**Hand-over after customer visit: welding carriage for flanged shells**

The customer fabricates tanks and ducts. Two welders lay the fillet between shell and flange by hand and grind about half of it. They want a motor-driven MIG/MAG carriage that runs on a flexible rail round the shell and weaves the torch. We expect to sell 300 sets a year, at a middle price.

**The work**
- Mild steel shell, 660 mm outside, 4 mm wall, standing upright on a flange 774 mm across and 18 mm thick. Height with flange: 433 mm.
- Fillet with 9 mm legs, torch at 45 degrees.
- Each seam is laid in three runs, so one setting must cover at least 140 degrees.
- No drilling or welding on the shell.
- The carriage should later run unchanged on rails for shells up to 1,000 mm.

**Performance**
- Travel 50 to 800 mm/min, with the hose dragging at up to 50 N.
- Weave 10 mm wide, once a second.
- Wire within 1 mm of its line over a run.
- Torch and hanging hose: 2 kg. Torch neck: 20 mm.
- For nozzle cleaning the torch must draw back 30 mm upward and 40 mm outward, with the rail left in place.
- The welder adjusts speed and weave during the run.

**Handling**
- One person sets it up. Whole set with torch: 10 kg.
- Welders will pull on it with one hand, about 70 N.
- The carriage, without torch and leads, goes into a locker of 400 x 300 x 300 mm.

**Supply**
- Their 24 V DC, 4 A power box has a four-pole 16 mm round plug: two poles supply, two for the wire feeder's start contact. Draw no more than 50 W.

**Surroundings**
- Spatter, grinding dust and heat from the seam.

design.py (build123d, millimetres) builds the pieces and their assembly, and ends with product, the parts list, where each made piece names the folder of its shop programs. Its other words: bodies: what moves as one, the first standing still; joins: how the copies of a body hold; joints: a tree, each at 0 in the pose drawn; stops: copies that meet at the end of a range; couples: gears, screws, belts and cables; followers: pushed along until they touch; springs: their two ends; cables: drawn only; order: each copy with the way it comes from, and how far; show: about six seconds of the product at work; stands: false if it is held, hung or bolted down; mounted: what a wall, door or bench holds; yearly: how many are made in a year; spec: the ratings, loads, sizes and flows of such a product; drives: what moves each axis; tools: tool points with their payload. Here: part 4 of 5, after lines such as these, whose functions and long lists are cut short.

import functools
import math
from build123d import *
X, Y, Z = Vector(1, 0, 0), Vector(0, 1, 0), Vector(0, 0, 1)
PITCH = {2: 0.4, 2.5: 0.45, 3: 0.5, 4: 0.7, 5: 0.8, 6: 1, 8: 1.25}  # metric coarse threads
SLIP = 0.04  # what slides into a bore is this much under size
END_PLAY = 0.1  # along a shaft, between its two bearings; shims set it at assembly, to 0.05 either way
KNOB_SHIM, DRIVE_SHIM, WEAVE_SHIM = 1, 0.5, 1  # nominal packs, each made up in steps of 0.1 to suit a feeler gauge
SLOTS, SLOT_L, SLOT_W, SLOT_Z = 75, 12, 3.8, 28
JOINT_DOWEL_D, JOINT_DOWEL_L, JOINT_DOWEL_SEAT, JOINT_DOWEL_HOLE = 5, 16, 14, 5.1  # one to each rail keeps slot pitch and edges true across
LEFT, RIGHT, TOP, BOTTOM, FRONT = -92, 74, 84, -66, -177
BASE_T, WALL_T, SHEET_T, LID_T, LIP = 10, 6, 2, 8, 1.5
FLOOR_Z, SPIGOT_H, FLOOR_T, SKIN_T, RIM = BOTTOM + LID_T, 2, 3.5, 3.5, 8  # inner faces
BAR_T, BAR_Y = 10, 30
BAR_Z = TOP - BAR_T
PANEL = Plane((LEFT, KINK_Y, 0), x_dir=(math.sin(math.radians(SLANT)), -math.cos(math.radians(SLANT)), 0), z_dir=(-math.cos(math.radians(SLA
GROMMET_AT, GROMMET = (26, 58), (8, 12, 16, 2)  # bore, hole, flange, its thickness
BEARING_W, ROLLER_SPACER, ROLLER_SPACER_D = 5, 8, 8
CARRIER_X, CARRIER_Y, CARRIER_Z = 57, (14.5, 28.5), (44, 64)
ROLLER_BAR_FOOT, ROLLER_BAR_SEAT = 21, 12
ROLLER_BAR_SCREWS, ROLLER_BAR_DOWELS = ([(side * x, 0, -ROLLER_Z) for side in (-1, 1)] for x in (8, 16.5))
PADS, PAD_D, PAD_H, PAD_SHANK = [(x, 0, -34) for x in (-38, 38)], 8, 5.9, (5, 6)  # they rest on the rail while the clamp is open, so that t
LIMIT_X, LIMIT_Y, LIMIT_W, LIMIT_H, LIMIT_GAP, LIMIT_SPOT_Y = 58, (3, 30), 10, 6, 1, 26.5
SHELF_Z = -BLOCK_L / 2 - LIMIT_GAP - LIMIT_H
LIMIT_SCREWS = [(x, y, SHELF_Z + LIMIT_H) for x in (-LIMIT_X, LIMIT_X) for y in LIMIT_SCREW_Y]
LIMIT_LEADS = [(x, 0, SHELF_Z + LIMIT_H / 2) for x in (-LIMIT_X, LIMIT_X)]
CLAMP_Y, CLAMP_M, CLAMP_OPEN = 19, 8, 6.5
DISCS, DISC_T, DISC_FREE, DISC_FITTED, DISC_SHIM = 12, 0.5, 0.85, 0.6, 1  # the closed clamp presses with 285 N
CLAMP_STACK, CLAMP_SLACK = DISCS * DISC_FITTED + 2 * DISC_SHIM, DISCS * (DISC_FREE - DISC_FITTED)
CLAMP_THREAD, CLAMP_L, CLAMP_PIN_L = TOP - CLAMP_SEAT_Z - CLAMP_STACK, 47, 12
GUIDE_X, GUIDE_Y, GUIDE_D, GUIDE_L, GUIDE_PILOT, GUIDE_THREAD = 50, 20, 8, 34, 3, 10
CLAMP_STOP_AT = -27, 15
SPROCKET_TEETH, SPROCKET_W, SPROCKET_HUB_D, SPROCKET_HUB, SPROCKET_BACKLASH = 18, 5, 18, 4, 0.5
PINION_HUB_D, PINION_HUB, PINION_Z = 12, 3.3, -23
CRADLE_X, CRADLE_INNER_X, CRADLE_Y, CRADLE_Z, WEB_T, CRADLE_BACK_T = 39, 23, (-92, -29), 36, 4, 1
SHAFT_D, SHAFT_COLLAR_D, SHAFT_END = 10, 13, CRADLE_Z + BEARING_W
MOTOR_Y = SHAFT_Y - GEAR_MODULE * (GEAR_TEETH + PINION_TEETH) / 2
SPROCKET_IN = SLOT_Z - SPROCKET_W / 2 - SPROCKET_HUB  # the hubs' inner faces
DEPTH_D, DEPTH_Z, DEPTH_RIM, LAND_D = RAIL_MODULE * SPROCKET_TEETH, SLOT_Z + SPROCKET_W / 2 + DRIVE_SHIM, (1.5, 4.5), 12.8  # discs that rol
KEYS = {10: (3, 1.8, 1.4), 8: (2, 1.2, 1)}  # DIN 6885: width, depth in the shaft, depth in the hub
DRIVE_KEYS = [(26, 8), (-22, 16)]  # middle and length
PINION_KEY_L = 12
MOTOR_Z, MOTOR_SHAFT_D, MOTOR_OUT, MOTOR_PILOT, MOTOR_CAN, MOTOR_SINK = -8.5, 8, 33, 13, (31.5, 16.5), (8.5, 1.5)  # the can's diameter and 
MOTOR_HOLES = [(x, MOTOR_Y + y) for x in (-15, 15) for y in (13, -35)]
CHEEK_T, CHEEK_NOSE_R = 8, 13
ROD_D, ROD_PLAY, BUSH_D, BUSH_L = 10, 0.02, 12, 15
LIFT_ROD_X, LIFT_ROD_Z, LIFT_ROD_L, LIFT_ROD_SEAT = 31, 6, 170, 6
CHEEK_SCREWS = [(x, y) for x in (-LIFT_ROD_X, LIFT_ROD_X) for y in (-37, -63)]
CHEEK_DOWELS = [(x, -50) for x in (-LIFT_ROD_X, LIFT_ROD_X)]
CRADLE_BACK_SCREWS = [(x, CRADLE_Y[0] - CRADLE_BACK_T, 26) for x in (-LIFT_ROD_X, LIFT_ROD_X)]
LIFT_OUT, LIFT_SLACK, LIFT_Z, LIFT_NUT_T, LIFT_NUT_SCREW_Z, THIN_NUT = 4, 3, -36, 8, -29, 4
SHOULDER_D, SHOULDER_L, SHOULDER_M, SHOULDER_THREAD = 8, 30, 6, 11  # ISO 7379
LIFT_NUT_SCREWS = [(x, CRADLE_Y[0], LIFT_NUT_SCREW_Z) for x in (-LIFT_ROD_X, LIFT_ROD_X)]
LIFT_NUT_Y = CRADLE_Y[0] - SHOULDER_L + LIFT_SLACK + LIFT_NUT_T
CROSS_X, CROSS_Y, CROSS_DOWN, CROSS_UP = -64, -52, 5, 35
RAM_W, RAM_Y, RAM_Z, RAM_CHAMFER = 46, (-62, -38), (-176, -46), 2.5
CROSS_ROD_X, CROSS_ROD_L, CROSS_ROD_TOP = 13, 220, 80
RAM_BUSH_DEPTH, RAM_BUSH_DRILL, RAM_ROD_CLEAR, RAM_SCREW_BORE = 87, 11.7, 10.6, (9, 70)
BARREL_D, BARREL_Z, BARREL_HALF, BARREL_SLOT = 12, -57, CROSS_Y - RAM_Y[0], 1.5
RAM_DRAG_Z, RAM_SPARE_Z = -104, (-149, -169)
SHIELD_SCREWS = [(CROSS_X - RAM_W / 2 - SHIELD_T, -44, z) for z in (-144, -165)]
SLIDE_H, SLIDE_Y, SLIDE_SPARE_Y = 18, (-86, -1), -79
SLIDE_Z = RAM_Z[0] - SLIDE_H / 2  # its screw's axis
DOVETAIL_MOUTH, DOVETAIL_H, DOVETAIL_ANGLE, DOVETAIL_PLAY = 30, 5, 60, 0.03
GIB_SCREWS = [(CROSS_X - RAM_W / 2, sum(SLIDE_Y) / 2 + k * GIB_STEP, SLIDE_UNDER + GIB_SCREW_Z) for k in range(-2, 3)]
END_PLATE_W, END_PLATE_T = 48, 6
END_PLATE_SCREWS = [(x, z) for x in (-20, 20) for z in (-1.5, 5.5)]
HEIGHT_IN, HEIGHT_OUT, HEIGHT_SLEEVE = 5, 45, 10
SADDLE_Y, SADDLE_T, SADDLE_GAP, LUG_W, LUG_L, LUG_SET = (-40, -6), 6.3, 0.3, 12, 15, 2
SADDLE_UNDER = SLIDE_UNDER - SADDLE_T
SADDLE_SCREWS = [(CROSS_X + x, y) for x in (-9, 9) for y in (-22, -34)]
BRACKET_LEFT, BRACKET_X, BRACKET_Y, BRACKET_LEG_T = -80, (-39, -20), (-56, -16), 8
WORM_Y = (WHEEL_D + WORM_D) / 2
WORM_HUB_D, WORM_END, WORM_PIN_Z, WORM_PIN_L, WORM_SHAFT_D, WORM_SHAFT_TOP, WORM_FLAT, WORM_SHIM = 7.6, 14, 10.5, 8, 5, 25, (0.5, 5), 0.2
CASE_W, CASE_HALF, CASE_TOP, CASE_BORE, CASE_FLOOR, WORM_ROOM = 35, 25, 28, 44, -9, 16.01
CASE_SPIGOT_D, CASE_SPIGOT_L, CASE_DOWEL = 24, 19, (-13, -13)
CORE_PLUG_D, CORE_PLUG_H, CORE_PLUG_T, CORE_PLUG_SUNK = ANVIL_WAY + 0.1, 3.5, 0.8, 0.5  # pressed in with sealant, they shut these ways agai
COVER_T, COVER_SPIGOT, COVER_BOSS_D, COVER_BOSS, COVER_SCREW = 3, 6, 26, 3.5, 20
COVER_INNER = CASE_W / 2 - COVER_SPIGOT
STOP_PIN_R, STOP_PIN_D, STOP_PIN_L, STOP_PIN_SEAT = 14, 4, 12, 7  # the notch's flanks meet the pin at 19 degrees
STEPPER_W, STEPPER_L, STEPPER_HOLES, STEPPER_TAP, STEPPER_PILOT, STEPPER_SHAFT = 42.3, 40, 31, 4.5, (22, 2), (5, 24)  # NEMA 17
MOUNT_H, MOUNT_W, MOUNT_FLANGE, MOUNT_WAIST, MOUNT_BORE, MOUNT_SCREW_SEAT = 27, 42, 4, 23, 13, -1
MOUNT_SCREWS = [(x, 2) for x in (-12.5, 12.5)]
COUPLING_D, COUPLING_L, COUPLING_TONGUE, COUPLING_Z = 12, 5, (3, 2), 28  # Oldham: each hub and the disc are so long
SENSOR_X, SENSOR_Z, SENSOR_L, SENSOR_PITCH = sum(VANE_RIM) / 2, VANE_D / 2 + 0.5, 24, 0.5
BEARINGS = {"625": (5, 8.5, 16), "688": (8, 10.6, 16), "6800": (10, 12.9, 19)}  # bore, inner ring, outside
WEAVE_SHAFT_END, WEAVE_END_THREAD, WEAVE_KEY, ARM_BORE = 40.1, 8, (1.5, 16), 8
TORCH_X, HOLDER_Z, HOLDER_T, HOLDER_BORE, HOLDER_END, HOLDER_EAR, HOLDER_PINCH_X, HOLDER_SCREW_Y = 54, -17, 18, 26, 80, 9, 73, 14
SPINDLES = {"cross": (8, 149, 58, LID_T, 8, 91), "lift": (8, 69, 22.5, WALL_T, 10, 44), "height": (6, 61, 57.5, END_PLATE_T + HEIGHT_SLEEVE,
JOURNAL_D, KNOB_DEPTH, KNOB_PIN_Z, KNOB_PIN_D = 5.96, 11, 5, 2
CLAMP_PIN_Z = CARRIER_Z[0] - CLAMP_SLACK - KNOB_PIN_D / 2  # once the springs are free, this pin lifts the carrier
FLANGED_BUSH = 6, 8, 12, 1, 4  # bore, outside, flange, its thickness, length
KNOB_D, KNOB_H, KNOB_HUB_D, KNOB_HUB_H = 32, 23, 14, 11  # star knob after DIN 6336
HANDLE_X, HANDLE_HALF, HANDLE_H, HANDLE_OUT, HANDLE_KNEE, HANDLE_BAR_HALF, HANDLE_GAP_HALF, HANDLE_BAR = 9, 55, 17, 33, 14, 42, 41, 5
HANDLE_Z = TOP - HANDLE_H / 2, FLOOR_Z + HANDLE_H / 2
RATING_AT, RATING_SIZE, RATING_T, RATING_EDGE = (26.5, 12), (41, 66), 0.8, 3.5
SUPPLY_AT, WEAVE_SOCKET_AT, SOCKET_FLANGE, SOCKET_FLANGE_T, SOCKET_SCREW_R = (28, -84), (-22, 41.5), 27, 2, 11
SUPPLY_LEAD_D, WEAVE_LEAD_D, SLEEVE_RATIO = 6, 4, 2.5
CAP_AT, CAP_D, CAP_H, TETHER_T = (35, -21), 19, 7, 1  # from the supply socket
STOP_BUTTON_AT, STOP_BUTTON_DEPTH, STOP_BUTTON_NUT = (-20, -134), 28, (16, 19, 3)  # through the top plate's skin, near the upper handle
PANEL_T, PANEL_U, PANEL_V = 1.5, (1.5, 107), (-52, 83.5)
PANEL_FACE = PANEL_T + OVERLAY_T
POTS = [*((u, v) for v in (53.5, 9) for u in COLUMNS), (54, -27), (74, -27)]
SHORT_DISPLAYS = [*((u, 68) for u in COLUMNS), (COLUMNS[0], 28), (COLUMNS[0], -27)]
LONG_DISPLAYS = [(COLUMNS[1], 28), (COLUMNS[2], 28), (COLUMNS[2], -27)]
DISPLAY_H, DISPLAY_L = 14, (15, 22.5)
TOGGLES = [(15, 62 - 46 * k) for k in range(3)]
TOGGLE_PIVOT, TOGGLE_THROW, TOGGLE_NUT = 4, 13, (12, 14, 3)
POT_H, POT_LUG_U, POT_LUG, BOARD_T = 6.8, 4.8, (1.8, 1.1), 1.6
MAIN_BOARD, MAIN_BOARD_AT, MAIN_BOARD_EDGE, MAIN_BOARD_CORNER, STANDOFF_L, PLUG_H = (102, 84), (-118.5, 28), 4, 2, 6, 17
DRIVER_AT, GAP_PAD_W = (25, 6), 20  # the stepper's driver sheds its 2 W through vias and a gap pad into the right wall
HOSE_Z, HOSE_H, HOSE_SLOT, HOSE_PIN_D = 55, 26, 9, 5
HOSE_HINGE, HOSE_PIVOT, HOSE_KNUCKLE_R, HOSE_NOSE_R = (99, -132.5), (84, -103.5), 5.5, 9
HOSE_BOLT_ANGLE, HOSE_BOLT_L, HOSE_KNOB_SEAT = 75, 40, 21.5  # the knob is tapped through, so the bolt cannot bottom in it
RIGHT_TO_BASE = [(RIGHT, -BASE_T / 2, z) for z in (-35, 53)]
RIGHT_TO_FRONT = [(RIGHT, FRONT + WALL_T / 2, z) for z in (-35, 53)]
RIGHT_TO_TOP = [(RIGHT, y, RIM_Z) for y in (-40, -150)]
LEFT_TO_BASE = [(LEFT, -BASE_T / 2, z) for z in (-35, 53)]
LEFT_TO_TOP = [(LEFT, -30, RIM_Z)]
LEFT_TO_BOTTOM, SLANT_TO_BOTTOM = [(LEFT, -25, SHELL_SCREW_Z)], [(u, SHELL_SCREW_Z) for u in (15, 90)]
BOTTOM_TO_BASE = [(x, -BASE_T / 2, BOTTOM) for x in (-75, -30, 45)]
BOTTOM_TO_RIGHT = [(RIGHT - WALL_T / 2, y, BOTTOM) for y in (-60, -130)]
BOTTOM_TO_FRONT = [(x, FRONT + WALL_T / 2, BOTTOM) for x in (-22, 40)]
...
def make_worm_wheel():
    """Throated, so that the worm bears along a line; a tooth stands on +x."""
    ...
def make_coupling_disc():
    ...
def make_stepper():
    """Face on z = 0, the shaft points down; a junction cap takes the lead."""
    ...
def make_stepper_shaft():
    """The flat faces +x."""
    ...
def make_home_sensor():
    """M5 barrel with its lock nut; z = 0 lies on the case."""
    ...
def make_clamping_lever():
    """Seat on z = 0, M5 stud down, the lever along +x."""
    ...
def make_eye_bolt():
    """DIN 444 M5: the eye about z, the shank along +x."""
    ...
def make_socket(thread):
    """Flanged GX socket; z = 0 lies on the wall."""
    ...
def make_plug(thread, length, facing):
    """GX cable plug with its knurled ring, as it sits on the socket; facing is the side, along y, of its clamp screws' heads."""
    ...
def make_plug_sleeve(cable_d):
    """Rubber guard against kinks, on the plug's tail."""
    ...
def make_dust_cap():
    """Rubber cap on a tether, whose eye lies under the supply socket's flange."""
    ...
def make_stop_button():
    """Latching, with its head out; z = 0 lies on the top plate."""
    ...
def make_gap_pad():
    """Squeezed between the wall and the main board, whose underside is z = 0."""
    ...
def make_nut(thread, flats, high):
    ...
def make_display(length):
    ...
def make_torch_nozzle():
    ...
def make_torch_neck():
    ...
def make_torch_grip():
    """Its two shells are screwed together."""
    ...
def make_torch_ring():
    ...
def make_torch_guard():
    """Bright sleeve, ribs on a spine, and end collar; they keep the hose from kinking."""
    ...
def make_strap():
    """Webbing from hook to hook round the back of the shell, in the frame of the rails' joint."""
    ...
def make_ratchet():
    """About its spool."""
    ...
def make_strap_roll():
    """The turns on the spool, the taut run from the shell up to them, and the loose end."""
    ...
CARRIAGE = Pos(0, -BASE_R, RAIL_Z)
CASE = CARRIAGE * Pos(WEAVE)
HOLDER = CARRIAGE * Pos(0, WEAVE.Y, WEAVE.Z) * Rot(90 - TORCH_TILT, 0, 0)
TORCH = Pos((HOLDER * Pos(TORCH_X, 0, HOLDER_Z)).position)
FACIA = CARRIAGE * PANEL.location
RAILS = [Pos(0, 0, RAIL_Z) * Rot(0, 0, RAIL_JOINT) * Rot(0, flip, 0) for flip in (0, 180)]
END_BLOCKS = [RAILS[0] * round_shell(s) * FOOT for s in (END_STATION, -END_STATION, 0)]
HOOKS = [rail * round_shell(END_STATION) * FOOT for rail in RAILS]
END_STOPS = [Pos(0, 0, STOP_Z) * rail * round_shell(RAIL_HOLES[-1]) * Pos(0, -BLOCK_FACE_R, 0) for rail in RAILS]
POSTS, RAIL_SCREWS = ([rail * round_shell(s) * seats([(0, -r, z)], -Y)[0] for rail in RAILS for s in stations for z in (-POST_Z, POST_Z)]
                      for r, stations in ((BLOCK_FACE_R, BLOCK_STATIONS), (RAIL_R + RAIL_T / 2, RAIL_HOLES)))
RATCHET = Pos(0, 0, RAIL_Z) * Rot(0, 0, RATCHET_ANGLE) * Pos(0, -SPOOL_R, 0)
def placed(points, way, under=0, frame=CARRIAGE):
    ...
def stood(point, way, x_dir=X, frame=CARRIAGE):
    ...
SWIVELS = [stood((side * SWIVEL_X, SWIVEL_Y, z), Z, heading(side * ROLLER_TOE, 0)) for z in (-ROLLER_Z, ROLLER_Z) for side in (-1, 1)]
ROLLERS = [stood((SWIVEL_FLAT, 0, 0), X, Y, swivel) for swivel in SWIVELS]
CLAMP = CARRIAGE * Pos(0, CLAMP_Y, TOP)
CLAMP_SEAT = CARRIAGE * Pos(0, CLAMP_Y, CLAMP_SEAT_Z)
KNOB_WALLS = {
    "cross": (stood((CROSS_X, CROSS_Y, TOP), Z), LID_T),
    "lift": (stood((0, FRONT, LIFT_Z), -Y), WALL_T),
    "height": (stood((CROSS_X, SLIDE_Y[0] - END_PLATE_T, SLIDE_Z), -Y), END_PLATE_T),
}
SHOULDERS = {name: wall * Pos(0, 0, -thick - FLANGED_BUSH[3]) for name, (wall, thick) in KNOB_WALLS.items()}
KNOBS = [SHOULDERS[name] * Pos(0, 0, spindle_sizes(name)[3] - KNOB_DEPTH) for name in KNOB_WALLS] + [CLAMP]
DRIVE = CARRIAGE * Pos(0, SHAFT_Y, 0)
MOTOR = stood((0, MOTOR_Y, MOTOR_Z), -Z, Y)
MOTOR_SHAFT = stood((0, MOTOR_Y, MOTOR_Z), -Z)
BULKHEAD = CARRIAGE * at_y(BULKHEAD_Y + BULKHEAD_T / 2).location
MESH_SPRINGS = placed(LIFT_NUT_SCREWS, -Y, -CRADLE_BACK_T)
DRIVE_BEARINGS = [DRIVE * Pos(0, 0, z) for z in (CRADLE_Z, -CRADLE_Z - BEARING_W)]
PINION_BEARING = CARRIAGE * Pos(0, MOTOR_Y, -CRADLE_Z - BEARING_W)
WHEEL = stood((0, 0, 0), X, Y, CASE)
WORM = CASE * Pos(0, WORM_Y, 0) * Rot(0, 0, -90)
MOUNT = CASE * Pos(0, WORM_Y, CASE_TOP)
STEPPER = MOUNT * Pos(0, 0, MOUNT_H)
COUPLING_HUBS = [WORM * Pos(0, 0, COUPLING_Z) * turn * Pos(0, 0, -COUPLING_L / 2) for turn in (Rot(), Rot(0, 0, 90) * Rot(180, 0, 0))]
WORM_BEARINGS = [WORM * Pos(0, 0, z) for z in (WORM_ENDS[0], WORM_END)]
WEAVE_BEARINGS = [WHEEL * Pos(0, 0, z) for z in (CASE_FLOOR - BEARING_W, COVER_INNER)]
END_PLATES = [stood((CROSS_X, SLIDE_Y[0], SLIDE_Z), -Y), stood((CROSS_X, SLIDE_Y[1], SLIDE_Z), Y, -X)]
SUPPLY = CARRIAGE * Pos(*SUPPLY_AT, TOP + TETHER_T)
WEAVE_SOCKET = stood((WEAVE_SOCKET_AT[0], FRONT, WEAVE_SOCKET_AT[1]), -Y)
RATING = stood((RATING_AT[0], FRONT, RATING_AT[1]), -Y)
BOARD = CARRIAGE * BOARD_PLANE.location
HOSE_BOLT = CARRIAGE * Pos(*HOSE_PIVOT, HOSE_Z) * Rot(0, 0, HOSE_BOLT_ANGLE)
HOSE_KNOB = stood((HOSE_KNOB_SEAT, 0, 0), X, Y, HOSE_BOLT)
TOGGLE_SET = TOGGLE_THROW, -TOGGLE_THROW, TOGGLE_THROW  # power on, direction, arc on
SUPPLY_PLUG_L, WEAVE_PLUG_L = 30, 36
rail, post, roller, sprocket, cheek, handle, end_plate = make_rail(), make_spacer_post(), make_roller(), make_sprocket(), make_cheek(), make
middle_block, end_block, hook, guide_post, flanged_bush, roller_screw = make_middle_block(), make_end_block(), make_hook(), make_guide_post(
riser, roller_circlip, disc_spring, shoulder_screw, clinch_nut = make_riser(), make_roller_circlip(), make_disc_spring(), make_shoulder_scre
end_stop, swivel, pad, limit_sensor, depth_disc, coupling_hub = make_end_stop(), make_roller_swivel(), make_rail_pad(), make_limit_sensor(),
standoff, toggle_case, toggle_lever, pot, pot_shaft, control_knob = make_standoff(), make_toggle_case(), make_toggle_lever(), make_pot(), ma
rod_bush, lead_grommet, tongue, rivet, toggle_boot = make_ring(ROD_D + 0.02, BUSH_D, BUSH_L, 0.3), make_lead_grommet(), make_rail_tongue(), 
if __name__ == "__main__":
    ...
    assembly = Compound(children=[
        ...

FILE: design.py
        *[place * make_pin(JOINT_DOWEL_D, JOINT_DOWEL_L) for place in placed(JOINT_DOWELS, -Y, JOINT_DOWEL_SEAT, END_BLOCKS[2])],  # Joint dowel
        *[place * end_stop for place in END_STOPS],  # End stop
        *[place * make_sunk_screw(4, 20) for stop in END_STOPS for place in placed(STOP_SCREWS, -Y, frame=stop)],  # End stop screw
        *[place * post for place in POSTS],  # Spacer post
        *[place * make_button_screw(4, 35) for place in RAIL_SCREWS],  # Rail screw
        *[place * hook for place in HOOKS],  # Strap hook
        RAILS[0] * make_strap(),  # Strap-1
        RATCHET * make_ratchet(),  # Ratchet-1
        RATCHET * make_strap_roll(),  # Strap roll-1

        CARRIAGE * make_base_plate(),  # Base plate-1
        *[place * pad for place in placed(PADS, Y)],  # Rail pad
        *[place * lead_grommet for place in placed(LIMIT_LEADS, Y)],  # Lead grommet
        CARRIAGE * make_roller_bar(),  # Roller bar-1
        *[place * make_cap_screw(5, 20) for place in placed(ROLLER_BAR_SCREWS, Y, -ROLLER_BAR_SEAT)],  # Roller bar screw
        *[place * make_pin(4, 12) for place in placed(ROLLER_BAR_DOWELS, Y, 6)],  # Roller bar dowel
        *[CARRIAGE * Pos(x, 0, SHELF_Z) * limit_sensor for x in (-LIMIT_X, LIMIT_X)],  # Limit sensor
        *[place * make_button_screw(3, 12) for place in placed(LIMIT_SCREWS, Z)],  # Limit sensor screw
        CARRIAGE * make_clamp_bar(),  # Clamp bar-1
        *[place * make_sunk_screw(4, 20) for place in placed(BAR_SCREWS, Z)],  # Bar screw
        *[place * guide_post for place in placed(GUIDE_SCREWS, Z, BAR_T - GUIDE_PILOT)],  # Guide post
        *[place * make_sunk_screw(4, 16) for place in placed(GUIDE_SCREWS, Z)],  # Guide screw
        CARRIAGE * make_roller_carrier(),  # Roller carrier-1
        CARRIAGE * Pos(*CLAMP_STOP_AT, CARRIER_Z[1] + CLAMP_OPEN + 20) * make_thumb_screw(20, 6),  # Clamp stop screw-1
        *[place * swivel for place in SWIVELS],  # Roller swivel
        *[place * make_ring(5.1, ROLLER_SPACER_D, ROLLER_SPACER) for place in ROLLERS],  # Roller spacer
        *[place * Pos(0, 0, ROLLER_SPACER + BEARING_W) * roller_screw for place in ROLLERS],  # Roller screw
        *[place * Pos(0, 0, ROLLER_SPACER) * make_inner_ring("625") for place in ROLLERS],  # Roller bearing inner
        *[place * Pos(0, 0, ROLLER_SPACER) * make_outer_ring("625") for place in ROLLERS],  # Roller bearing outer
        *[place * Pos(0, 0, ROLLER_SPACER + BEARING_W / 2) * roller for place in ROLLERS],  # Roller
        *[place * Pos(0, 0, ROLLER_SPACER - 1) * roller_circlip for place in ROLLERS],  # Roller circlip
        CLAMP * make_clamp_screw(),  # Clamp screw-1
        *[CLAMP_SEAT * Pos(0, 0, z) * make_ring(6.06, 12, DISC_SHIM) for z in (0, CLAMP_STACK - DISC_SHIM)],  # Spring shim
        *[CLAMP_SEAT * Pos(0, 0, DISC_SHIM + (k + 0.5) * DISC_FITTED) * Rot(180 * (k + 1), 0, 0) * disc_spring for k in range(DISCS)],  # Disc spring
        stood((0, CLAMP_Y, CLAMP_PIN_Z), X, Y) * make_spring_pin(CLAMP_PIN_L),  # Clamp pin-1
        SHOULDERS["cross"] * make_cross_screw(),  # Cross screw-1
        SHOULDERS["lift"] * make_lift_screw(),  # Lift screw-1
        SHOULDERS["height"] * make_height_screw(),  # Height screw-1
        *[wall * flanged_bush for wall, _ in KNOB_WALLS.values()],  # Outer bush
        *[wall * Pos(0, 0, -thick) * Rot(180, 0, 0) * flanged_bush for wall, thick in KNOB_WALLS.values()],  # Inner bush
        *[wall * Pos(0, 0, FLANGED_BUSH[3] + END_PLAY) * make_ring(6.06, 12, KNOB_SHIM) for wall, _ in KNOB_WALLS.values()],  # Knob shim
        *[place * make_star_knob(6) for place in KNOBS],  # Star knob
        *[stood((0, 0, KNOB_PIN_Z), X, Y, place) * make_spring_pin(KNOB_HUB_D) for place in KNOBS],  # Knob pin
        KNOBS[2] * Pos(0, 0, -HEIGHT_SLEEVE) * make_ring(6.05, 9, HEIGHT_SLEEVE),  # Knob sleeve-1

        CARRIAGE * make_top_plate(),  # Top plate-1
        CARRIAGE * make_bottom_plate(),  # Bottom plate-1
        CARRIAGE * make_front_plate(),  # Front plate-1
        CARRIAGE * make_right_plate(),  # Right plate-1
        CARRIAGE * make_left_shell(),  # Left shell-1
        BULKHEAD * make_bulkhead(),  # Bulkhead-1
        BULKHEAD * Pos(*GROMMET_AT) * make_grommet(),  # Grommet-1
        *[place * make_cap_screw(3, 12) for place in placed(RIGHT_TO_BASE + RIGHT_TO_FRONT + RIGHT_TO_TOP, X)],  # Right screw
        *[place * make_button_screw(3, 8) for place in placed(LEFT_TO_BASE + LEFT_TO_TOP + LEFT_TO_BOTTOM, -X) + placed(on_panel(SLANT_TO_BOTTOM), PANEL.z_dir)],  # Left screw
        *[place * make_button_screw(3, 16) for place in placed(BOTTOM_TO_BASE + BOTTOM_TO_FRONT + BOTTOM_TO_RIGHT, -Z)],  # Bottom screw
        *[CARRIAGE * Pos(HANDLE_X, FRONT, z) * handle for z in HANDLE_Z],  # Handle
        *[place * make_cap_screw(3, 20) for place in placed(HANDLE_SCREWS[:2], -Y)],  # Long handle screw
        *[place * make_cap_screw(3, 14) for place in placed(HANDLE_SCREWS[2:], -Y)],  # Handle screw
        RATING * make_rating_plate(),  # Rating plate-1
        *[RATING * Pos(x, y, RATING_T) * make_button_screw(2.5, 6) for x, y in RATING_HOLES],  # Rating screw
        CARRIAGE * Pos(0, 0, HOSE_Z) * make_hose_block(),  # Hose block-1
        *[place * make_sunk_screw(4, 16) for place in placed(HOSE_SCREWS, -X)],  # Hose block screw
        *[CARRIAGE * Pos(*spot, HOSE_Z - HOSE_H / 2) * make_pin(HOSE_PIN_D, HOSE_H) for spot in (HOSE_HINGE, HOSE_PIVOT)],  # Hose pin
        CARRIAGE * Pos(*HOSE_HINGE, HOSE_Z) * make_hose_jaw(),  # Hose jaw-1
        HOSE_BOLT * make_eye_bolt(),  # Eye bolt-1
        HOSE_KNOB * make_star_knob(5, KNOB_H, False),  # Hose knob-1

        SUPPLY * Pos(0, 0, -TETHER_T) * make_dust_cap(),  # Dust cap-1
        SUPPLY * make_socket(16),  # Supply socket-1
        CARRIAGE * Pos(*STOP_BUTTON_AT, TOP) * make_stop_button(),  # Stop button-1
        CARRIAGE * Pos(*STOP_BUTTON_AT, TOP - SKIN_T - STOP_BUTTON_NUT[2]) * make_nut(*STOP_BUTTON_NUT),  # Stop button nut-1
        SUPPLY * make_plug(16, SUPPLY_PLUG_L, -1),  # Supply plug-1
        SUPPLY * Pos(0, 0, SUPPLY_PLUG_L) * make_plug_sleeve(SUPPLY_LEAD_D),  # Supply plug sleeve-1
        WEAVE_SOCKET * make_socket(12),  # Weave socket-1
        WEAVE_SOCKET * make_plug(12, WEAVE_PLUG_L, 1),  # Weave plug-1
        WEAVE_SOCKET * Pos(0, 0, WEAVE_PLUG_L) * make_plug_sleeve(WEAVE_LEAD_D),  # Weave plug sleeve-1
        *[place * Pos(x, y, SOCKET_FLANGE_T) * make_cap_screw(2, 6) for place in (SUPPLY, WEAVE_SOCKET) for x, y in SOCKET_HOLES],  # Socket screw
        BOARD * make_main_board(),  # Main board-1
        BOARD * Pos(*DRIVER_AT) * make_gap_pad(),  # Gap pad-1
        *[BOARD * Pos(x, y, -STANDOFF_L) * standoff for x, y in BOARD_HOLES],  # Standoff
        *[BOARD * Pos(x, y, BOARD_T) * make_button_screw(3, 6) for x, y in BOARD_HOLES],  # Board screw
        FACIA * make_control_panel(),  # Control panel-1
        FACIA * Pos(0, 0, PANEL_T) * make_panel_overlay(),  # Panel overlay-1
        *[FACIA * Pos(u, v, PANEL_FACE) * make_button_screw(3, 10) for u, v in PANEL_SCREWS[:2]],  # Upper panel screw
        *[FACIA * Pos(u, v, PANEL_FACE) * make_button_screw(3, 6) for u, v in PANEL_SCREWS[2:]],  # Lower panel screw
        *[FACIA * Pos(u, v, -SHEET_T) * Rot(180, 0, 0) * clinch_nut for u, v in PANEL_SCREWS[2:]],  # Clinch nut
        FACIA * Pos(0, 0, -POT_H - BOARD_T) * make_panel_board(),  # Panel board-1
        *[FACIA * Pos(u, v, -POT_H) * make_display(DISPLAY_L[0]) for u, v in SHORT_DISPLAYS],  # Two-digit display
        *[FACIA * Pos(u, v, -POT_H) * make_display(DISPLAY_L[1]) for u, v in LONG_DISPLAYS],  # Three-digit display
        *[FACIA * Pos(u, v) * pot for u, v in POTS],  # Potentiometer
        *[FACIA * Pos(u, v) * pot_shaft for u, v in POTS],  # Potentiometer shaft
        *[FACIA * Pos(u, v, PANEL_FACE) * make_nut(7, 9, 2) for u, v in POTS],  # Potentiometer nut
        *[FACIA * Pos(u, v) * control_knob for u, v in POTS],  # Control knob
        *[FACIA * Pos(u, v) * toggle_case for u, v in TOGGLES],  # Toggle switch
        *[FACIA * Pos(u, v, TOGGLE_PIVOT) * Rot(tilt, 0, 0) * toggle_lever for (u, v), tilt in zip(TOGGLES, TOGGLE_SET)],  # Toggle lever
        *[FACIA * Pos(u, v, PANEL_FACE) * make_nut(*TOGGLE_NUT) for u, v in TOGGLES],  # Toggle nut
        *[FACIA * Pos(u, v, PANEL_FACE) * toggle_boot for u, v in TOGGLES],  # Toggle boot

        *[place * make_pin(ROD_D - ROD_PLAY, LIFT_ROD_L) for place in placed([(x, LIFT_ROD_SEAT - BASE_T, z) for x, z in LIFT_RODS], -Y)],  # Lift rod
        CARRIAGE * make_cradle(),  # Cradle-1
        *[place * rod_bush for y, way in zip(CRADLE_Y, (Y, -Y)) for place in placed([(x, y, z) for x, z in LIFT_RODS], way)],  # Cradle bush
        *[CARRIAGE * Rot(0, flip, 0) * Pos(0, 0, CRADLE_Z) * cheek for flip in (0, 180)],  # Cheek
        *[CARRIAGE * Rot(0, flip, 0) * Pos(x, y, CRADLE_Z + CHEEK_T) * make_sunk_screw(4, 16) for flip in (0, 180) for x, y in CHEEK_SCREWS],  # Cheek screw
        *[CARRIAGE * Rot(0, flip, 0) * Pos(x, y, CRADLE_Z - 5) * make_pin(4, 12) for flip in (0, 180) for x, y in CHEEK_DOWELS],  # Cheek dowel
        CARRIAGE * at_y(CRADLE_Y[0]).location * make_cradle_back(),  # Cradle back-1
        *[place * make_button_screw(3, 6) for place in placed(CRADLE_BACK_SCREWS, -Y)],  # Cradle back screw
        CARRIAGE * Pos(0, LIFT_NUT_Y, 0) * make_lift_nut(),  # Lift nut-1
        *[stood((0, LIFT_NUT_Y + k * THIN_NUT, LIFT_Z), Y) * make_nut(8, 13, THIN_NUT) for k in (0, 1)],  # Lift stop nut
        *[place * make_mesh_spring() for place in MESH_SPRINGS],  # Mesh spring
        *[place * shoulder_screw for place in placed(LIFT_NUT_SCREWS, -Y)],  # Lift nut screw
        MOTOR * make_travel_gearbox(),  # Travel gearbox-1
        MOTOR * make_travel_motor(),  # Travel motor-1
        MOTOR_SHAFT * make_travel_motor_shaft(),  # Travel motor shaft-1
        *[place * make_button_screw(4, 8) for place in placed(MOTOR_SCREWS, -Z, MOTOR_SINK[1])],  # Motor screw
        MOTOR_SHAFT * Pos(MOTOR_SHAFT_D / 2 - KEYS[MOTOR_SHAFT_D][1], 0, MOTOR_KEY_Z) * make_key(2, PINION_KEY_L),  # Pinion key-1
        CARRIAGE * Pos(0, MOTOR_Y, PINION_Z) * make_pinion(),  # Pinion-1
        MOTOR_SHAFT * Pos(0, 0, MOTOR_CLIP_Z) * make_circlip(),  # Pinion circlip-1
        PINION_BEARING * make_inner_ring("688"),  # Pinion bearing inner-1
        PINION_BEARING * make_outer_ring("688"),  # Pinion bearing outer-1
        DRIVE * make_drive_shaft(),  # Drive shaft-1
        DRIVE * Pos(SHAFT_D / 2 - KEYS[SHAFT_D][1], 0, DRIVE_KEYS[0][0]) * make_key(3, DRIVE_KEYS[0][1]),  # Sprocket key-1
        DRIVE * Pos(SHAFT_D / 2 - KEYS[SHAFT_D][1], 0, DRIVE_KEYS[1][0]) * make_key(3, DRIVE_KEYS[1][1]),  # Gear key-1

        DRIVE * Pos(0, 0, -SPROCKET_IN) * make_drive_gear(),  # Drive gear-1
        *[DRIVE * Rot(flip, 0, 0) * Pos(0, 0, -SLOT_Z - SPROCKET_W / 2) * sprocket for flip in (180, 0)],  # Sprocket
        *[DRIVE * Rot(flip, 0, 0) * Pos(0, 0, DEPTH_Z - DRIVE_SHIM) * make_ring(10.06, 16, DRIVE_SHIM) for flip in (0, 180)],  # Drive shim
        *[DRIVE * Rot(flip, 0, 0) * Pos(0, 0, DEPTH_Z) * depth_disc for flip in (0, 180)],  # Depth disc
        *[place * make_inner_ring("6800") for place in DRIVE_BEARINGS],  # Drive bearing inner
        *[place * make_outer_ring("6800") for place in DRIVE_BEARINGS],  # Drive bearing outer

        CARRIAGE * make_rod_block(),  # Rod block-1
        *[place * make_sunk_screw(4, 20) for place in placed(ROD_BLOCK_SCREWS, Y)],  # Rod block screw
        *[CARRIAGE * Pos(x, y, CROSS_ROD_TOP - CROSS_ROD_L) * make_pin(ROD_D - ROD_PLAY, CROSS_ROD_L) for x, y in CROSS_RODS],  # Cross rod
        *[place * make_set_screw(4, 5) for place in placed(ROD_SET_SCREWS, -Y, ROD_PLAY / 2)],  # Rod set screw
        CARRIAGE * make_ram(),  # Ram-1
        *[CARRIAGE * Pos(x, y, RAM_Z[1] - depth) * rod_bush for depth in (RAM_BUSH_DEPTH, BUSH_L) for x, y in CROSS_RODS],  # Ram bush
        stood((CROSS_X, CROSS_Y, BARREL_Z), Y) * make_barrel_nut(),  # Barrel nut-1
        placed([RAM_STOP], Y)[0] * make_cap_screw(3, 6),  # Ram stop screw-1
        stood((CROSS_RODS[0][0] - ROD_D / 2 - SLIP - 12, CROSS_Y, RAM_DRAG_Z), -X, Y) * make_thumb_screw(12, 0),  # Drag screw-1
        CARRIAGE * make_heat_shield(),  # Heat shield-1
        *[place * make_cap_screw(3, 8) for place in placed(SHIELD_SCREWS, -X)],  # Shield screw
        CARRIAGE * make_slide_base(),  # Slide base-1
        *[place * make_cap_screw(4, 16) for place in placed(RAM_FOOT, -Z, -(SLIDE_H - DOVETAIL_H - 5))],  # Slide screw
        *[place * make_pin(3, 10) for place in placed(RAM_DOWELS, Z, 5.2)],  # Slide dowel
        *[place * end_plate for place in END_PLATES],  # End plate
        *[place * Pos(x, z, END_PLATE_T) * make_button_screw(3, 12) for place in END_PLATES for x, z in END_PLATE_SCREWS],  # End plate screw
        CARRIAGE * make_saddle(),  # Saddle-1
        CARRIAGE * make_gib(),  # Gib-1
        *[place * make_set_screw(3, 6) for place in placed(GIB_SCREWS, -X)],  # Gib screw
        CARRIAGE * make_bracket(),  # Bracket-1
        *[place * make_cap_screw(4, 16) for place in placed([(x, y, SADDLE_UNDER - BRACKET_LEG_T) for x, y in SADDLE_SCREWS], -Z)],  # Bracket screw
        placed([BRACKET_PINCH], -Y)[0] * make_cap_screw(5, 30),  # Bracket pinch screw-1

        CASE * make_weave_case(),  # Weave case-1
        placed([(-CASE_W / 2, *CASE_DOWEL)], -X, 5, CASE)[0] * make_pin(3, 10),  # Case dowel-1
        WHEEL * Pos(0, 0, CASE_W / 2) * make_weave_cover(),  # Weave cover-1
        *[WHEEL * Pos(y, z, CASE_W / 2 + COVER_T) * make_button_screw(3, 8) for y, z in COVER_HOLES],  # Cover screw
        WHEEL * Pos(0, 0, CASE_W / 2 + COVER_T + COVER_BOSS - BEARING_W) * make_ring(SHAFT_D, BEARINGS["6800"][2], BEARING_W, 0.3),  # Shaft seal-1
        WHEEL * make_weave_shaft(),  # Weave shaft-1
        WHEEL * Pos(SHAFT_D / 2 - KEYS[SHAFT_D][1], 0, WEAVE_KEY[0]) * make_key(3, WEAVE_KEY[1]),  # Wheel key-1
        WHEEL * make_worm_wheel(),  # Worm wheel-1
        WHEEL * make_home_vane(),  # Home vane-1
        WHEEL * Pos(0, 0, VANE_Z[1]) * make_ring(10.06, 12, WEAVE_SHIM),  # Weave shim-1
        WHEEL * Pos(*STOP_PIN_AT, COVER_INNER + STOP_PIN_SEAT - STOP_PIN_L) * make_pin(STOP_PIN_D, STOP_PIN_L),  # Stop pin-1
        *[place * make_inner_ring("6800") for place in WEAVE_BEARINGS],  # Weave bearing inner
        *[place * make_outer_ring("6800") for place in WEAVE_BEARINGS],  # Weave bearing outer
        WORM * make_worm(),  # Worm-1
        WORM * make_worm_shaft(),  # Worm shaft-1
        stood((0, 0, WORM_PIN_Z), X, Y, WORM) * make_spring_pin(WORM_PIN_L),  # Worm pin-1
        *[place * make_inner_ring("625") for place in WORM_BEARINGS],  # Worm bearing inner
        *[place * make_outer_ring("625") for place in WORM_BEARINGS],  # Worm bearing outer
        WORM * Pos(0, 0, WORM_ENDS[1]) * make_ring(10, 15.9, WORM_SHIM),  # Worm shim-1
        *[place * coupling_hub for place in COUPLING_HUBS],  # Coupling hub
        WORM * Pos(0, 0, COUPLING_Z) * make_coupling_disc(),  # Coupling disc-1
        *[stood((COUPLING_D / 2, 0, -COUPLING_L / 2), X, Y, hub) * make_set_screw(3, 4) for hub in COUPLING_HUBS],  # Worm set screw
        placed([(0, WORM_Y + CASE_W / 2, 0)], Y, frame=CASE)[0] * make_set_screw(5, 6),  # Grease plug-1
        *[placed([mouth], way, CORE_PLUG_SUNK, CASE)[0] * make_core_plug() for mouth, way in ANVIL_MOUTHS],  # Core plug
        MOUNT * make_motor_mount(),  # Motor mount-1
        *[place * make_cap_screw(3, 35) for place in placed([(x, WORM_Y + y, MOUNT_SCREW_SEAT) for x, y in MOUNT_SCREWS], -Z, frame=CASE)],  # Mount screw
        STEPPER * make_stepper(),  # Weave stepper-1
        STEPPER * make_stepper_shaft(),  # Weave stepper shaft-1
        *[place * make_cap_screw(3, 8) for place in placed([(x, y, -MOUNT_FLANGE) for x, y in STEPPER_SCREWS], -Z, frame=STEPPER)],  # Stepper screw
        CASE * Pos(SENSOR_X, 0, CASE_TOP) * make_home_sensor(),  # Home sensor-1

        WHEEL * Pos(0, 0, WEAVE_SHAFT_END) * make_ring(4.3, 12, 1),  # Shaft end washer-1
        WHEEL * Pos(0, 0, WEAVE_SHAFT_END + 1) * make_button_screw(4, 8),  # Shaft end screw-1
        HOLDER * make_swing_arm(),  # Swing arm-1
        placed([ARM_PINCH], -Y, frame=HOLDER)[0] * make_cap_screw(5, 20),  # Arm pinch screw-1
        HOLDER * make_torch_clamp(),  # Torch clamp-1
        *[place * make_sunk_screw(4, 20) for place in placed(ARM_SCREWS, -X, frame=HOLDER)],  # Torch clamp screw
        HOLDER * Pos(TORCH_X, 0, HOLDER_Z + HOLDER_T / 2) * make_liner(),  # Liner-1
        stood(HOLDER_PINCH, -Y, -X, HOLDER) * make_clamping_lever(),  # Clamping lever-1
        TORCH * make_torch_nozzle(),  # Torch nozzle-1
        TORCH * make_torch_neck(),  # Torch neck-1
        TORCH * make_torch_grip(),  # Torch grip-1
        TORCH * make_torch_ring(),  # Torch hose end-1
        TORCH * make_torch_guard(),  # Torch spring guard-1
    ])


# ---------------------------------------------------------------- product
ALU, BLACK, SLATE = "aluminium 6061-T6", "#1e1d22 anodised aluminium", "#46567a anodised aluminium"
BRIGHT, STAINLESS, BLACKENED = "aluminium", "stainless steel", "blackened steel"


def made(name, material, finish, *threads):
    return {name: {"folder": name.lower().replace(" ", "_"), "material": material, "finish": finish, **({"threads": list(threads)} if threads else {})}}


def bought(name, material, finish, grams, *threads, **words):
    return {"bought": name, "material": material, "finish": finish, "grams": grams, **({"threads": list(threads)} if threads else {}), **words}


def thread(male, d, start, end, pitch=0):
    return {"male": male, "d": d, "pitch": pitch or PITCH[d], "from": list(start), "to": list(end)}


def stud(d, z0, z1, pitch=0):
    return thread(True, d, (0, 0, z0), (0, 0, z1), pitch)


def spindle_thread(name):
    m, length, threaded, _ = spindle_sizes(name)
    return stud(m, -length, threaded - length)


def each(name, numbers):
    return [f"{name}-{k}" for k in (range(1, numbers + 1) if isinstance(numbers, int) else numbers)]


def one(*names):
    return [f"{name}-1" for name in names]


def at(frame, point=(0, 0, 0)):
    return [round(v, 3) for v in (frame * Pos(point)).position]


def way_of(frame, way=Z):
    return [round(v, 5) for v in (frame * Pos(way)).position - frame.position]


TRAVEL_MOTOR = "worm gear motor 24 V 0.6 A, 16 rpm unloaded, 2.2 N m at 11 rpm, 58 x 40, with Hall encoder and two 8 mm shaft ends, one long and keyed"
WEAVE_MOTOR = "hybrid stepper motor NEMA 17, 42 x 40, 0.4 N m 1.2 A, with junction cap"
WORM_SET = "precision worm gear set, 25 mm centres, module 0.8, 50:1, hardened and ground worm, throated bronze wheel, low backlash"
COUPLING = "Oldham coupling 12 x 15, bores 5 and 5, 0.9 N m"
SUPPLY_PLUG, WEAVE_PLUG = "round cable plug 16 mm, 4 poles, 5 A, with bend guard", "round cable plug 12 mm, 7 poles, 3 A, with bend guard"
MIG_TORCH = "MIG/MAG torch, air-cooled, 20 mm neck"
TENSIONER = "ratchet lashing strap 50 mm, polyamide webbing, with two double J hooks"
SEALING_BOOT = "toggle switch sealing boot, half, on a nut M12 x 1"
TOGGLE_SWITCH = "toggle switch M12, compact, DPDT on-off-on, 6 A 30 V DC"
STOP_BUTTON = "latching stop button 16 mm, red mushroom head 30, turn to release, normally closed contact 5 A 24 V DC, sealed, with nut"
POTENTIOMETER = "PCB potentiometer 9 mm, 10k linear, short M7 bush, D shaft"
ROD_BUSH = bought("wrapped composite bush 10 x 12 x 15", "mild steel strip with sintered bronze and PTFE lining", "tin-plated steel", 3.9)
SPINDLE_BUSH = bought("flanged plain bush 6 x 8 x 4, flange 12, plastic", "filled pa6 with solid lubricant", "dark grey plastic", 0.2)
KEY_STEEL = "steel C45", "bright steel"

PIECES = {
    "Workpiece": {"bought": "flanged steel shell being welded", "material": "mild steel S235", "finish": "#56555a steel", "prop": True},
    **made("Rail", "stainless spring steel 301", STAINLESS),
    **made("Rail tongue", "stainless spring steel 301", STAINLESS),
    **made("Middle block", "aluminium 6063-T6", BRIGHT),
    **made("End block", "aluminium 6063-T6", BRIGHT),
    **made("Riser", ALU, BRIGHT),
    **made("Joint riser", ALU, BRIGHT),
    **made("End stop", "mild steel S235", "zinc steel"),
    **made("Spacer post", ALU, BRIGHT),
    **made("Base plate", ALU, BLACK),
    **made("Rail pad", "brass C360", "brass"),
    **made("Roller bar", ALU, BRIGHT),
    **made("Clamp bar", ALU, BRIGHT, thread(False, CLAMP_M, (0, CLAMP_Y, TOP), (0, CLAMP_Y, BAR_Z))),
    **made("Guide post", "stainless steel 303", STAINLESS),
    **made("Roller carrier", ALU, BRIGHT),
    **made("Roller swivel", "stainless steel 303", STAINLESS),
    **made("Roller", "case-hardening steel 16MnCr5", "bright steel"),
    **{k: v for name in SPINDLES for k, v in made(f"{name.title()} screw", "stainless steel 303", STAINLESS, spindle_thread(name)).items()},
    **made("Clamp screw", "stainless steel 303", STAINLESS, stud(CLAMP_M, -CLAMP_THREAD, 0)),
    **made("Top plate", ALU, SLATE),
    **made("Bottom plate", ALU, BLACK),
    **made("Front plate", ALU, BLACK),
    **made("Right plate", ALU, BLACK),
    **made("Left shell", "aluminium 5052-H32", BLACK),
    **made("Bulkhead", "aluminium 5052-H32", BRIGHT),
    **made("Control panel", "aluminium 5052-H32", "#8e8a90 anodised aluminium"),
    **made("Panel overlay", "PET", "clear"),
    **made("Rating plate", "aluminium 5052-H32", "#958c7c anodised aluminium"),
    **made("Handle", ALU, BLACK),
    **made("Hose block", ALU, BRIGHT),
    **made("Hose jaw", ALU, BRIGHT),
    **made("Main board", "FR4", "green plastic"),
    **made("Panel board", "FR4", "green plastic"),
    **made("Cradle", ALU, BRIGHT),
    **made("Cradle back", "aluminium 5052-H32", BRIGHT),
    **made("Cheek", ALU, BRIGHT),
    **made("Mesh spring", "spring steel", "blackened spring steel"),
    **made("Lift nut", "brass C360", "brass", thread(False, SPINDLES["lift"][0], (0, 0, LIFT_Z), (0, -LIFT_NUT_T, LIFT_Z))),
    **made("Drive shaft", "steel C45", "bright steel"),
    **made("Sprocket", "case-hardening steel 16MnCr5", "bright steel"),
    **made("Depth disc", "case-hardening steel 16MnCr5", "bright steel"),
    **made("Drive gear", "case-hardening steel 16MnCr5", "bright steel"),
    **made("Pinion", "case-hardening steel 16MnCr5", "bright steel"),
    **made("Rod block", ALU, BRIGHT),
    **made("Ram", ALU, BRIGHT),
    **made("Barrel nut", "brass C360", "brass", thread(False, SPINDLES["cross"][0], (0, -BARREL_D / 2, 0), (0, BARREL_D / 2, 0))),
    **made("Slide base", ALU, BRIGHT),
    **made("End plate", ALU, BRIGHT),
    **made("Saddle", "brass C360", "brass", thread(False, SPINDLES["height"][0], *[(CROSS_X, SADDLE_Y[0] + LUG_SET + y, SLIDE_Z) for y in (0, LUG_L)])),
    **made("Gib", "brass C360", "brass"),
    **made("Bracket", ALU, BRIGHT),
    **made("Heat shield", "stainless steel 304", STAINLESS),
    **made("Weave case", ALU, BLACK),
    **made("Weave cover", ALU, BLACK),
    **made("Motor mount", ALU, BLACK),
    **made("Worm shaft", "steel C45", "bright steel"),
    **made("Home vane", "free-cutting steel 11SMnPb30", "bright steel"),
    **made("Weave shaft", "alloy steel 42CrMo4", BLACKENED),
    **made("Swing arm", ALU, BRIGHT),
    **made("Torch clamp", ALU, BRIGHT),
    **made("Liner", "phenolic laminate", "#5a3a22 plastic"),

    **{name: {"bought": size, "finish": BLACKENED} for name, size in {
        "Rail screw": "ISO7380 M4x35", "Right screw": "ISO4762 M3x12", "Left screw": "ISO7380 M3x8", "Bottom screw": "ISO7380 M3x16",
        "Long handle screw": "ISO4762 M3x20", "Handle screw": "ISO4762 M3x14", "Hose block screw": "ISO10642 M4x16",
        "Cheek screw": "ISO10642 M4x16", "Cradle back screw": "ISO7380 M3x6", "Motor screw": "ISO7380 M4x8",
        "End stop screw": "ISO10642 M4x20", "Roller bar screw": "ISO4762 M5x20", "Limit sensor screw": "ISO7380 M3x12",
        "Rod block screw": "ISO10642 M4x20", "Rod set screw": "ISO4026 M4x5", "Ram stop screw": "ISO4762 M3x6",
        "Shield screw": "ISO4762 M3x8", "Slide screw": "ISO4762 M4x16", "Gib screw": "ISO4026 M3x6",
        "Bracket screw": "ISO4762 M4x16", "Bracket pinch screw": "ISO4762 M5x30", "Cover screw": "ISO7380 M3x8",
        "Worm set screw": "ISO4026 M3x4", "Grease plug": "ISO4026 M5x6", "Stepper screw": "ISO4762 M3x8", "Mount screw": "ISO4762 M3x35",
        "Shaft end screw": "ISO7380 M4x8", "Arm pinch screw": "ISO4762 M5x20", "Torch clamp screw": "ISO10642 M4x20"}.items()},
    **{name: {"bought": size, "finish": STAINLESS} for name, size in {
        "Bar screw": "ISO10642 M4x20", "Guide screw": "ISO10642 M4x16", "Rating screw": "ISO7380 M2.5x6", "Socket screw": "ISO4762 M2x6",
        "Board screw": "ISO7380 M3x6", "Upper panel screw": "ISO7380 M3x10", "Lower panel screw": "ISO7380 M3x6", "Clinch nut": "CLINCH M3",
        "End plate screw": "ISO7380 M3x12", "Lift stop nut": "ISO4035 M8", "Roller bar dowel": "ISO2338 4x12", "Case dowel": "ISO2338 3x10",
        "Hose pin": "ISO2338 5x26", "Cheek dowel": "ISO2338 4x12", "Slide dowel": "ISO2338 3x10", "Joint dowel": "ISO2338 5x16"}.items()},
    **{f"{name} bearing {ring}": {"bought": f"BEARING {size}"} for ring in ("inner", "outer") for name, size in
       {"Roller": "625", "Pinion": "688", "Drive": "6800", "Weave": "6800", "Worm": "625"}.items()},
    "Strap hook": bought(TENSIONER, "steel", "#cbb98a zinc steel", 70),
    "Strap": bought(TENSIONER, "fabric", "#f2581c fabric", 70),
    "Ratchet": bought(TENSIONER, "steel", "#cbb98a zinc steel", 620),
    "Strap roll": bought(TENSIONER, "fabric", "#f2581c fabric", 40),
    "Tongue rivet": bought("solid countersunk rivet 2 x 6, 90 degrees, stainless A2", "stainless steel 304", STAINLESS, 0.16, set=True),
    "Clamp stop screw": bought("knurled thumb screw M4 x 20, with collar, head 16 x 9.5", "stainless steel", STAINLESS, 9.5, stud(4, -20, -1)),
    "Drag screw": bought("knurled thumb screw M4 x 12, low, head 16 x 3.5", "stainless steel", STAINLESS, 6.5, stud(4, -12, -1)),
    "Roller spacer": bought("precision spacer ring 5 x 8 x 8", "steel", "bright steel", 1.9),
    "Roller screw": bought("low-head socket screw DIN 7984 M5 x 20, 10.9", "alloy steel 10.9", BLACKENED, 3.8, stud(5, -2.5, -20)),
    "Roller circlip": bought("bore circlip DIN 472 16 x 1, groove 16.8 x 1.1", "spring steel", "blackened spring steel", 0.6, flexible=True),
    "Disc spring": bought("Belleville washer 12.5 x 6.2 x 0.5, 0.85 high when free, 285 N as fitted", "spring steel 51CrV4", "blackened spring steel", 0.36),
    "Clamp pin": bought("slotted spring pin ISO 8752 2 x 12, heavy duty, 2.82 kN", "spring steel", "blackened spring steel", 0.2),
    "Limit sensor": bought("flat inductive proximity sensor 10 x 27 x 6, 24 V NPN, normally closed, senses at 2.5 mm", "PBT", "black plastic", 3),
    "Grommet": bought("rubber grommet 8 x 12 x 16 for 1.2 mm sheet", "rubber", "black rubber", 0.8),
    "Lead grommet": bought("push-in rubber sleeve grommet 2 x 4 x 10, flange 6", "rubber", "black rubber", 0.15),
    "Lift nut screw": bought("shoulder screw ISO 7379 8 x 30, M6", "alloy steel 12.9", BLACKENED, 19, stud(SHOULDER_M, -2.6, -SHOULDER_THREAD)),
    "Spring shim": bought("shim ring 6 x 12 x 1, steel, DIN 988", "steel", "bright steel", 0.7),
    "Knob shim": bought("shim rings 6 x 12, steel, DIN 988, pack of 1 mm, chosen from 0.1 to 1.9", "steel", "bright steel", 0.7),
    "Drive shim": bought("shim rings 10 x 16, steel, DIN 988, pack of 0.5 mm, chosen from 0.1 to 1", "steel", "bright steel", 0.5),
    "Weave shim": bought("inner-ring shims 10 x 12, steel, pack of 1 mm, chosen from 0.1 to 1.9", "steel", "bright steel", 0.3),
    "Gap pad": bought("soft thermal gap pad 20 x 20 x 7, 3 W/m K, insulating, self-adhesive", "ceramic-filled rubber", "grey rubber", 7),
    "Stop pin": bought("hardened dowel pin 4 m6 x 12, steel, ISO 8734", "hardened steel, 60 HRC", "bright steel", 1.2),
    "Outer bush": SPINDLE_BUSH, "Inner bush": SPINDLE_BUSH, "Cradle bush": ROD_BUSH, "Ram bush": ROD_BUSH,
    "Star knob": bought("star knob 32, steel bush with a plain 6 mm bore and cross hole", "bakelite", "black plastic", 11),
    "Hose knob": bought("star knob 32, steel bush tapped M5 through", "bakelite", "black plastic", 12, thread(False, 5, (0, 0, 0), (0, 0, KNOB_H))),
    "Knob pin": bought("slotted spring pin ISO 8752 2 x 14, heavy duty, 2.82 kN", "spring steel", "blackened spring steel", 0.2),
    "Knob sleeve": bought("spacer tube 6 x 9 x 10", "stainless steel", STAINLESS, 2.8),
    "Eye bolt": bought("swing bolt DIN 444 LB M5 x 40, stainless", "stainless steel", STAINLESS, 10.5, thread(True, 5, (12, 0, 0), (HOSE_BOLT_L, 0, 0))),
    "Dust cap": bought("rubber dust cap with tether for a 16 mm round socket", "rubber", "black rubber", 2),
    "Supply socket": bought("round flanged panel socket 16 mm, 4 poles, 5 A", "zinc", "nickel", 14),
    "Stop button": bought(STOP_BUTTON, "PA6-GF30", "#e0283c plastic", 20, stud(16, -11, -0.5, 1)),
    "Stop button nut": bought(STOP_BUTTON, "brass", "nickel", 2.8, thread(False, 16, (0, 0, 0), (0, 0, STOP_BUTTON_NUT[2]), 1)),
    "Supply plug": bought(SUPPLY_PLUG, "zinc", "nickel", 16),
    "Supply plug sleeve": bought(SUPPLY_PLUG, "rubber", "black rubber", 0.5),
    "Weave plug sleeve": bought(WEAVE_PLUG, "rubber", "black rubber", 0.2),
    "Weave socket": bought("round flanged panel socket 12 mm, 7 poles, 3 A", "zinc", "nickel", 11),
    "Weave plug": bought(WEAVE_PLUG, "zinc", "nickel", 11),
    "Standoff": bought("male-female hexagon standoff M3 x 6 + 6, 5.5 across flats, brass", "brass", "brass", 1.4, stud(3, -0.75, -6), thread(False, 3, (0, 0, STANDOFF_L), (0, 0, 1.5))),
    "Two-digit display": bought("7-segment LED display, 2 digits, red, 5 V", "PBT", "#e0283c plastic", 1.8),
    "Three-digit display": bought("7-segment LED display, 3 digits, red, 5 V", "PBT", "#e0283c plastic", 2.6),
    "Potentiometer": bought(POTENTIOMETER, "zinc steel", "zinc steel", 3.4, stud(7, 0.5, 4.5, 0.75)),
    "Potentiometer shaft": bought(POTENTIOMETER, "aluminium", "aluminium", 1.1),
    "Potentiometer nut": bought("panel nut M7 x 0.75, 9 across flats", "brass", "nickel", 0.5, thread(False, 7, (0, 0, 0), (0, 0, 2), 0.75)),
    "Control knob": bought("fluted push-on knob 12 x 14 for a 6 mm D shaft", "ABS", "black plastic", 1.2),
    "Toggle switch": bought(TOGGLE_SWITCH, "thermoset plastic", "black plastic", 14, stud(12, 0.5, 7, 1)),
    "Toggle lever": bought(TOGGLE_SWITCH, "brass", "#3a3835 plastic", 3),
    "Toggle nut": bought(SEALING_BOOT, "brass", BLACKENED, 1.5, thread(False, 12, (0, 0, 0), (0, 0, 3), 1)),
    "Toggle boot": bought(SEALING_BOOT, "rubber", "black rubber", 0.9),
    "Lift rod": bought("hardened and ground linear shaft 10 f7 x 170", "hardened shaft steel", "chrome", 104),
    "Cross rod": bought("hardened and ground linear shaft 10 f7 x 220", "hardened shaft steel", "chrome", 135),
    "Shaft end washer": bought("wide washer 4.3 x 12 x 1, stainless", "stainless steel", STAINLESS, 0.8),
    "Travel gearbox": bought(TRAVEL_MOTOR, "zinc", "zinc", 230, *[thread(False, 4, (y - MOTOR_Y, x, 0), (y - MOTOR_Y, x, -6)) for x, y in MOTOR_HOLES]),
    "Travel motor": bought(TRAVEL_MOTOR, "steel", "zinc steel", 175),
    "Travel motor shaft": bought(TRAVEL_MOTOR, "steel", "bright steel", 36.5),
    "Pinion key": bought("round-ended feather key 2 x 2 x 12", *KEY_STEEL, 0.4),
    "Sprocket key": bought("round-ended feather key 3 x 3 x 8", *KEY_STEEL, 0.5),
    "Gear key": bought("round-ended feather key 3 x 3 x 16", *KEY_STEEL, 1.1),
    "Wheel key": bought("round-ended feather key 3 x 3 x 16", *KEY_STEEL, 1.1),
    "Pinion circlip": bought("shaft circlip DIN 471 8 x 0.8, groove 7.6 x 0.9", "spring steel", "blackened spring steel", 0.2, flexible=True),
    "Shaft seal": bought("rotary shaft seal 10 x 19 x 5, FKM", "rubber FKM", "black rubber", 2.5),
    "Core plug": bought("cup core plug after DIN 443, 12 x 3.5, steel, black zinc-plated", "steel", "black zinc steel", 1.2),
    "Worm": bought(WORM_SET, "case-hardened steel, 60 HRC", "bright steel", 9),
    "Worm wheel": bought(WORM_SET, "phosphor bronze", "bronze", 78),
    "Worm pin": bought("slotted spring pin ISO 8752 2 x 8, heavy duty, 2.82 kN", "spring steel", "blackened spring steel", 0.1),
    "Worm shim": bought("shim ring 10 x 16 x 0.2, steel, DIN 988", "steel", "bright steel", 0.2),
    "Coupling hub": bought(COUPLING, "aluminium", "aluminium", 1.3, thread(False, 3, (COUPLING_D / 2, 0, -COUPLING_L / 2), (WORM_SHAFT_D / 2, 0, -COUPLING_L / 2))),
    "Coupling disc": bought(COUPLING, "acetal (POM)", "black plastic", 0.6),
    "Weave stepper": bought(WEAVE_MOTOR, "steel", "black paint", 280, *[thread(False, 3, (x, y, 0), (x, y, STEPPER_TAP)) for x, y in STEPPER_SCREWS]),
    "Weave stepper shaft": bought(WEAVE_MOTOR, "steel", "bright steel", 9.5),
    "Home sensor": bought("inductive proximity sensor M5, 24 V NPN, with lock nut", "stainless steel", STAINLESS, 4, stud(5, SENSOR_Z - CASE_TOP, 0, SENSOR_PITCH)),
    "Clamping lever": bought("adjustable clamping lever 45, stud M5 x 16", "zinc", "black paint", 33, stud(5, -16, -1)),
    "Torch nozzle": bought(MIG_TORCH, "copper", "copper", 90),
    "Torch neck": bought(MIG_TORCH, "brass", "black plastic", 130),
    "Torch grip": bought(MIG_TORCH, "PA6-GF30", "#1c6fd0 plastic", 210),
    "Torch hose end": bought(MIG_TORCH, "PA6-GF30", "black plastic", 110),
    "Torch spring guard": bought(MIG_TORCH, "steel", "chrome", 60),
}

KNOB_NUMBER = {name: k for k, name in enumerate([*KNOB_WALLS, "clamp"], 1)}
TORCH_PARTS = one("Torch nozzle", "Torch neck", "Torch grip", "Torch hose end", "Torch spring guard")
bushes = lambda name: [f"{side} bush-{KNOB_NUMBER[name]}" for side in ("Outer", "Inner")]
rings = lambda name, k=1: [f"{name} bearing {ring}-{k}" for ring in ("outer", "inner")]
shims = lambda name: [f"Knob shim-{KNOB_NUMBER[name]}"]
ON_SCREW = {"cross": shims("cross"), "height": shims("height") + one("Knob sleeve"), "lift": shims("lift") + each("Lift stop nut", 2),
            "clamp": one("Clamp pin") + each("Disc spring", DISCS) + each("Spring shim", 2)}

# Medium thread-locker holds the screws that turn or shake: those of the rollers, lift nut, motor, cheeks, gib, coupling, shaft end and torch clamp.
BODIES = {
    "work": one("Workpiece", "Strap", "Ratchet", "Strap roll") + each("Rail", 2) + each("Middle block", 6) + each("End block", 3) + each("Riser", 2)
    + one("Joint riser") + each("Joint dowel", 2) + each("Rail tongue", 4) + each("Tongue rivet", 8)
    + each("Spacer post", 12) + each("Rail screw", 24) + each("Strap hook", 2) + each("End stop", 2) + each("End stop screw", 4),
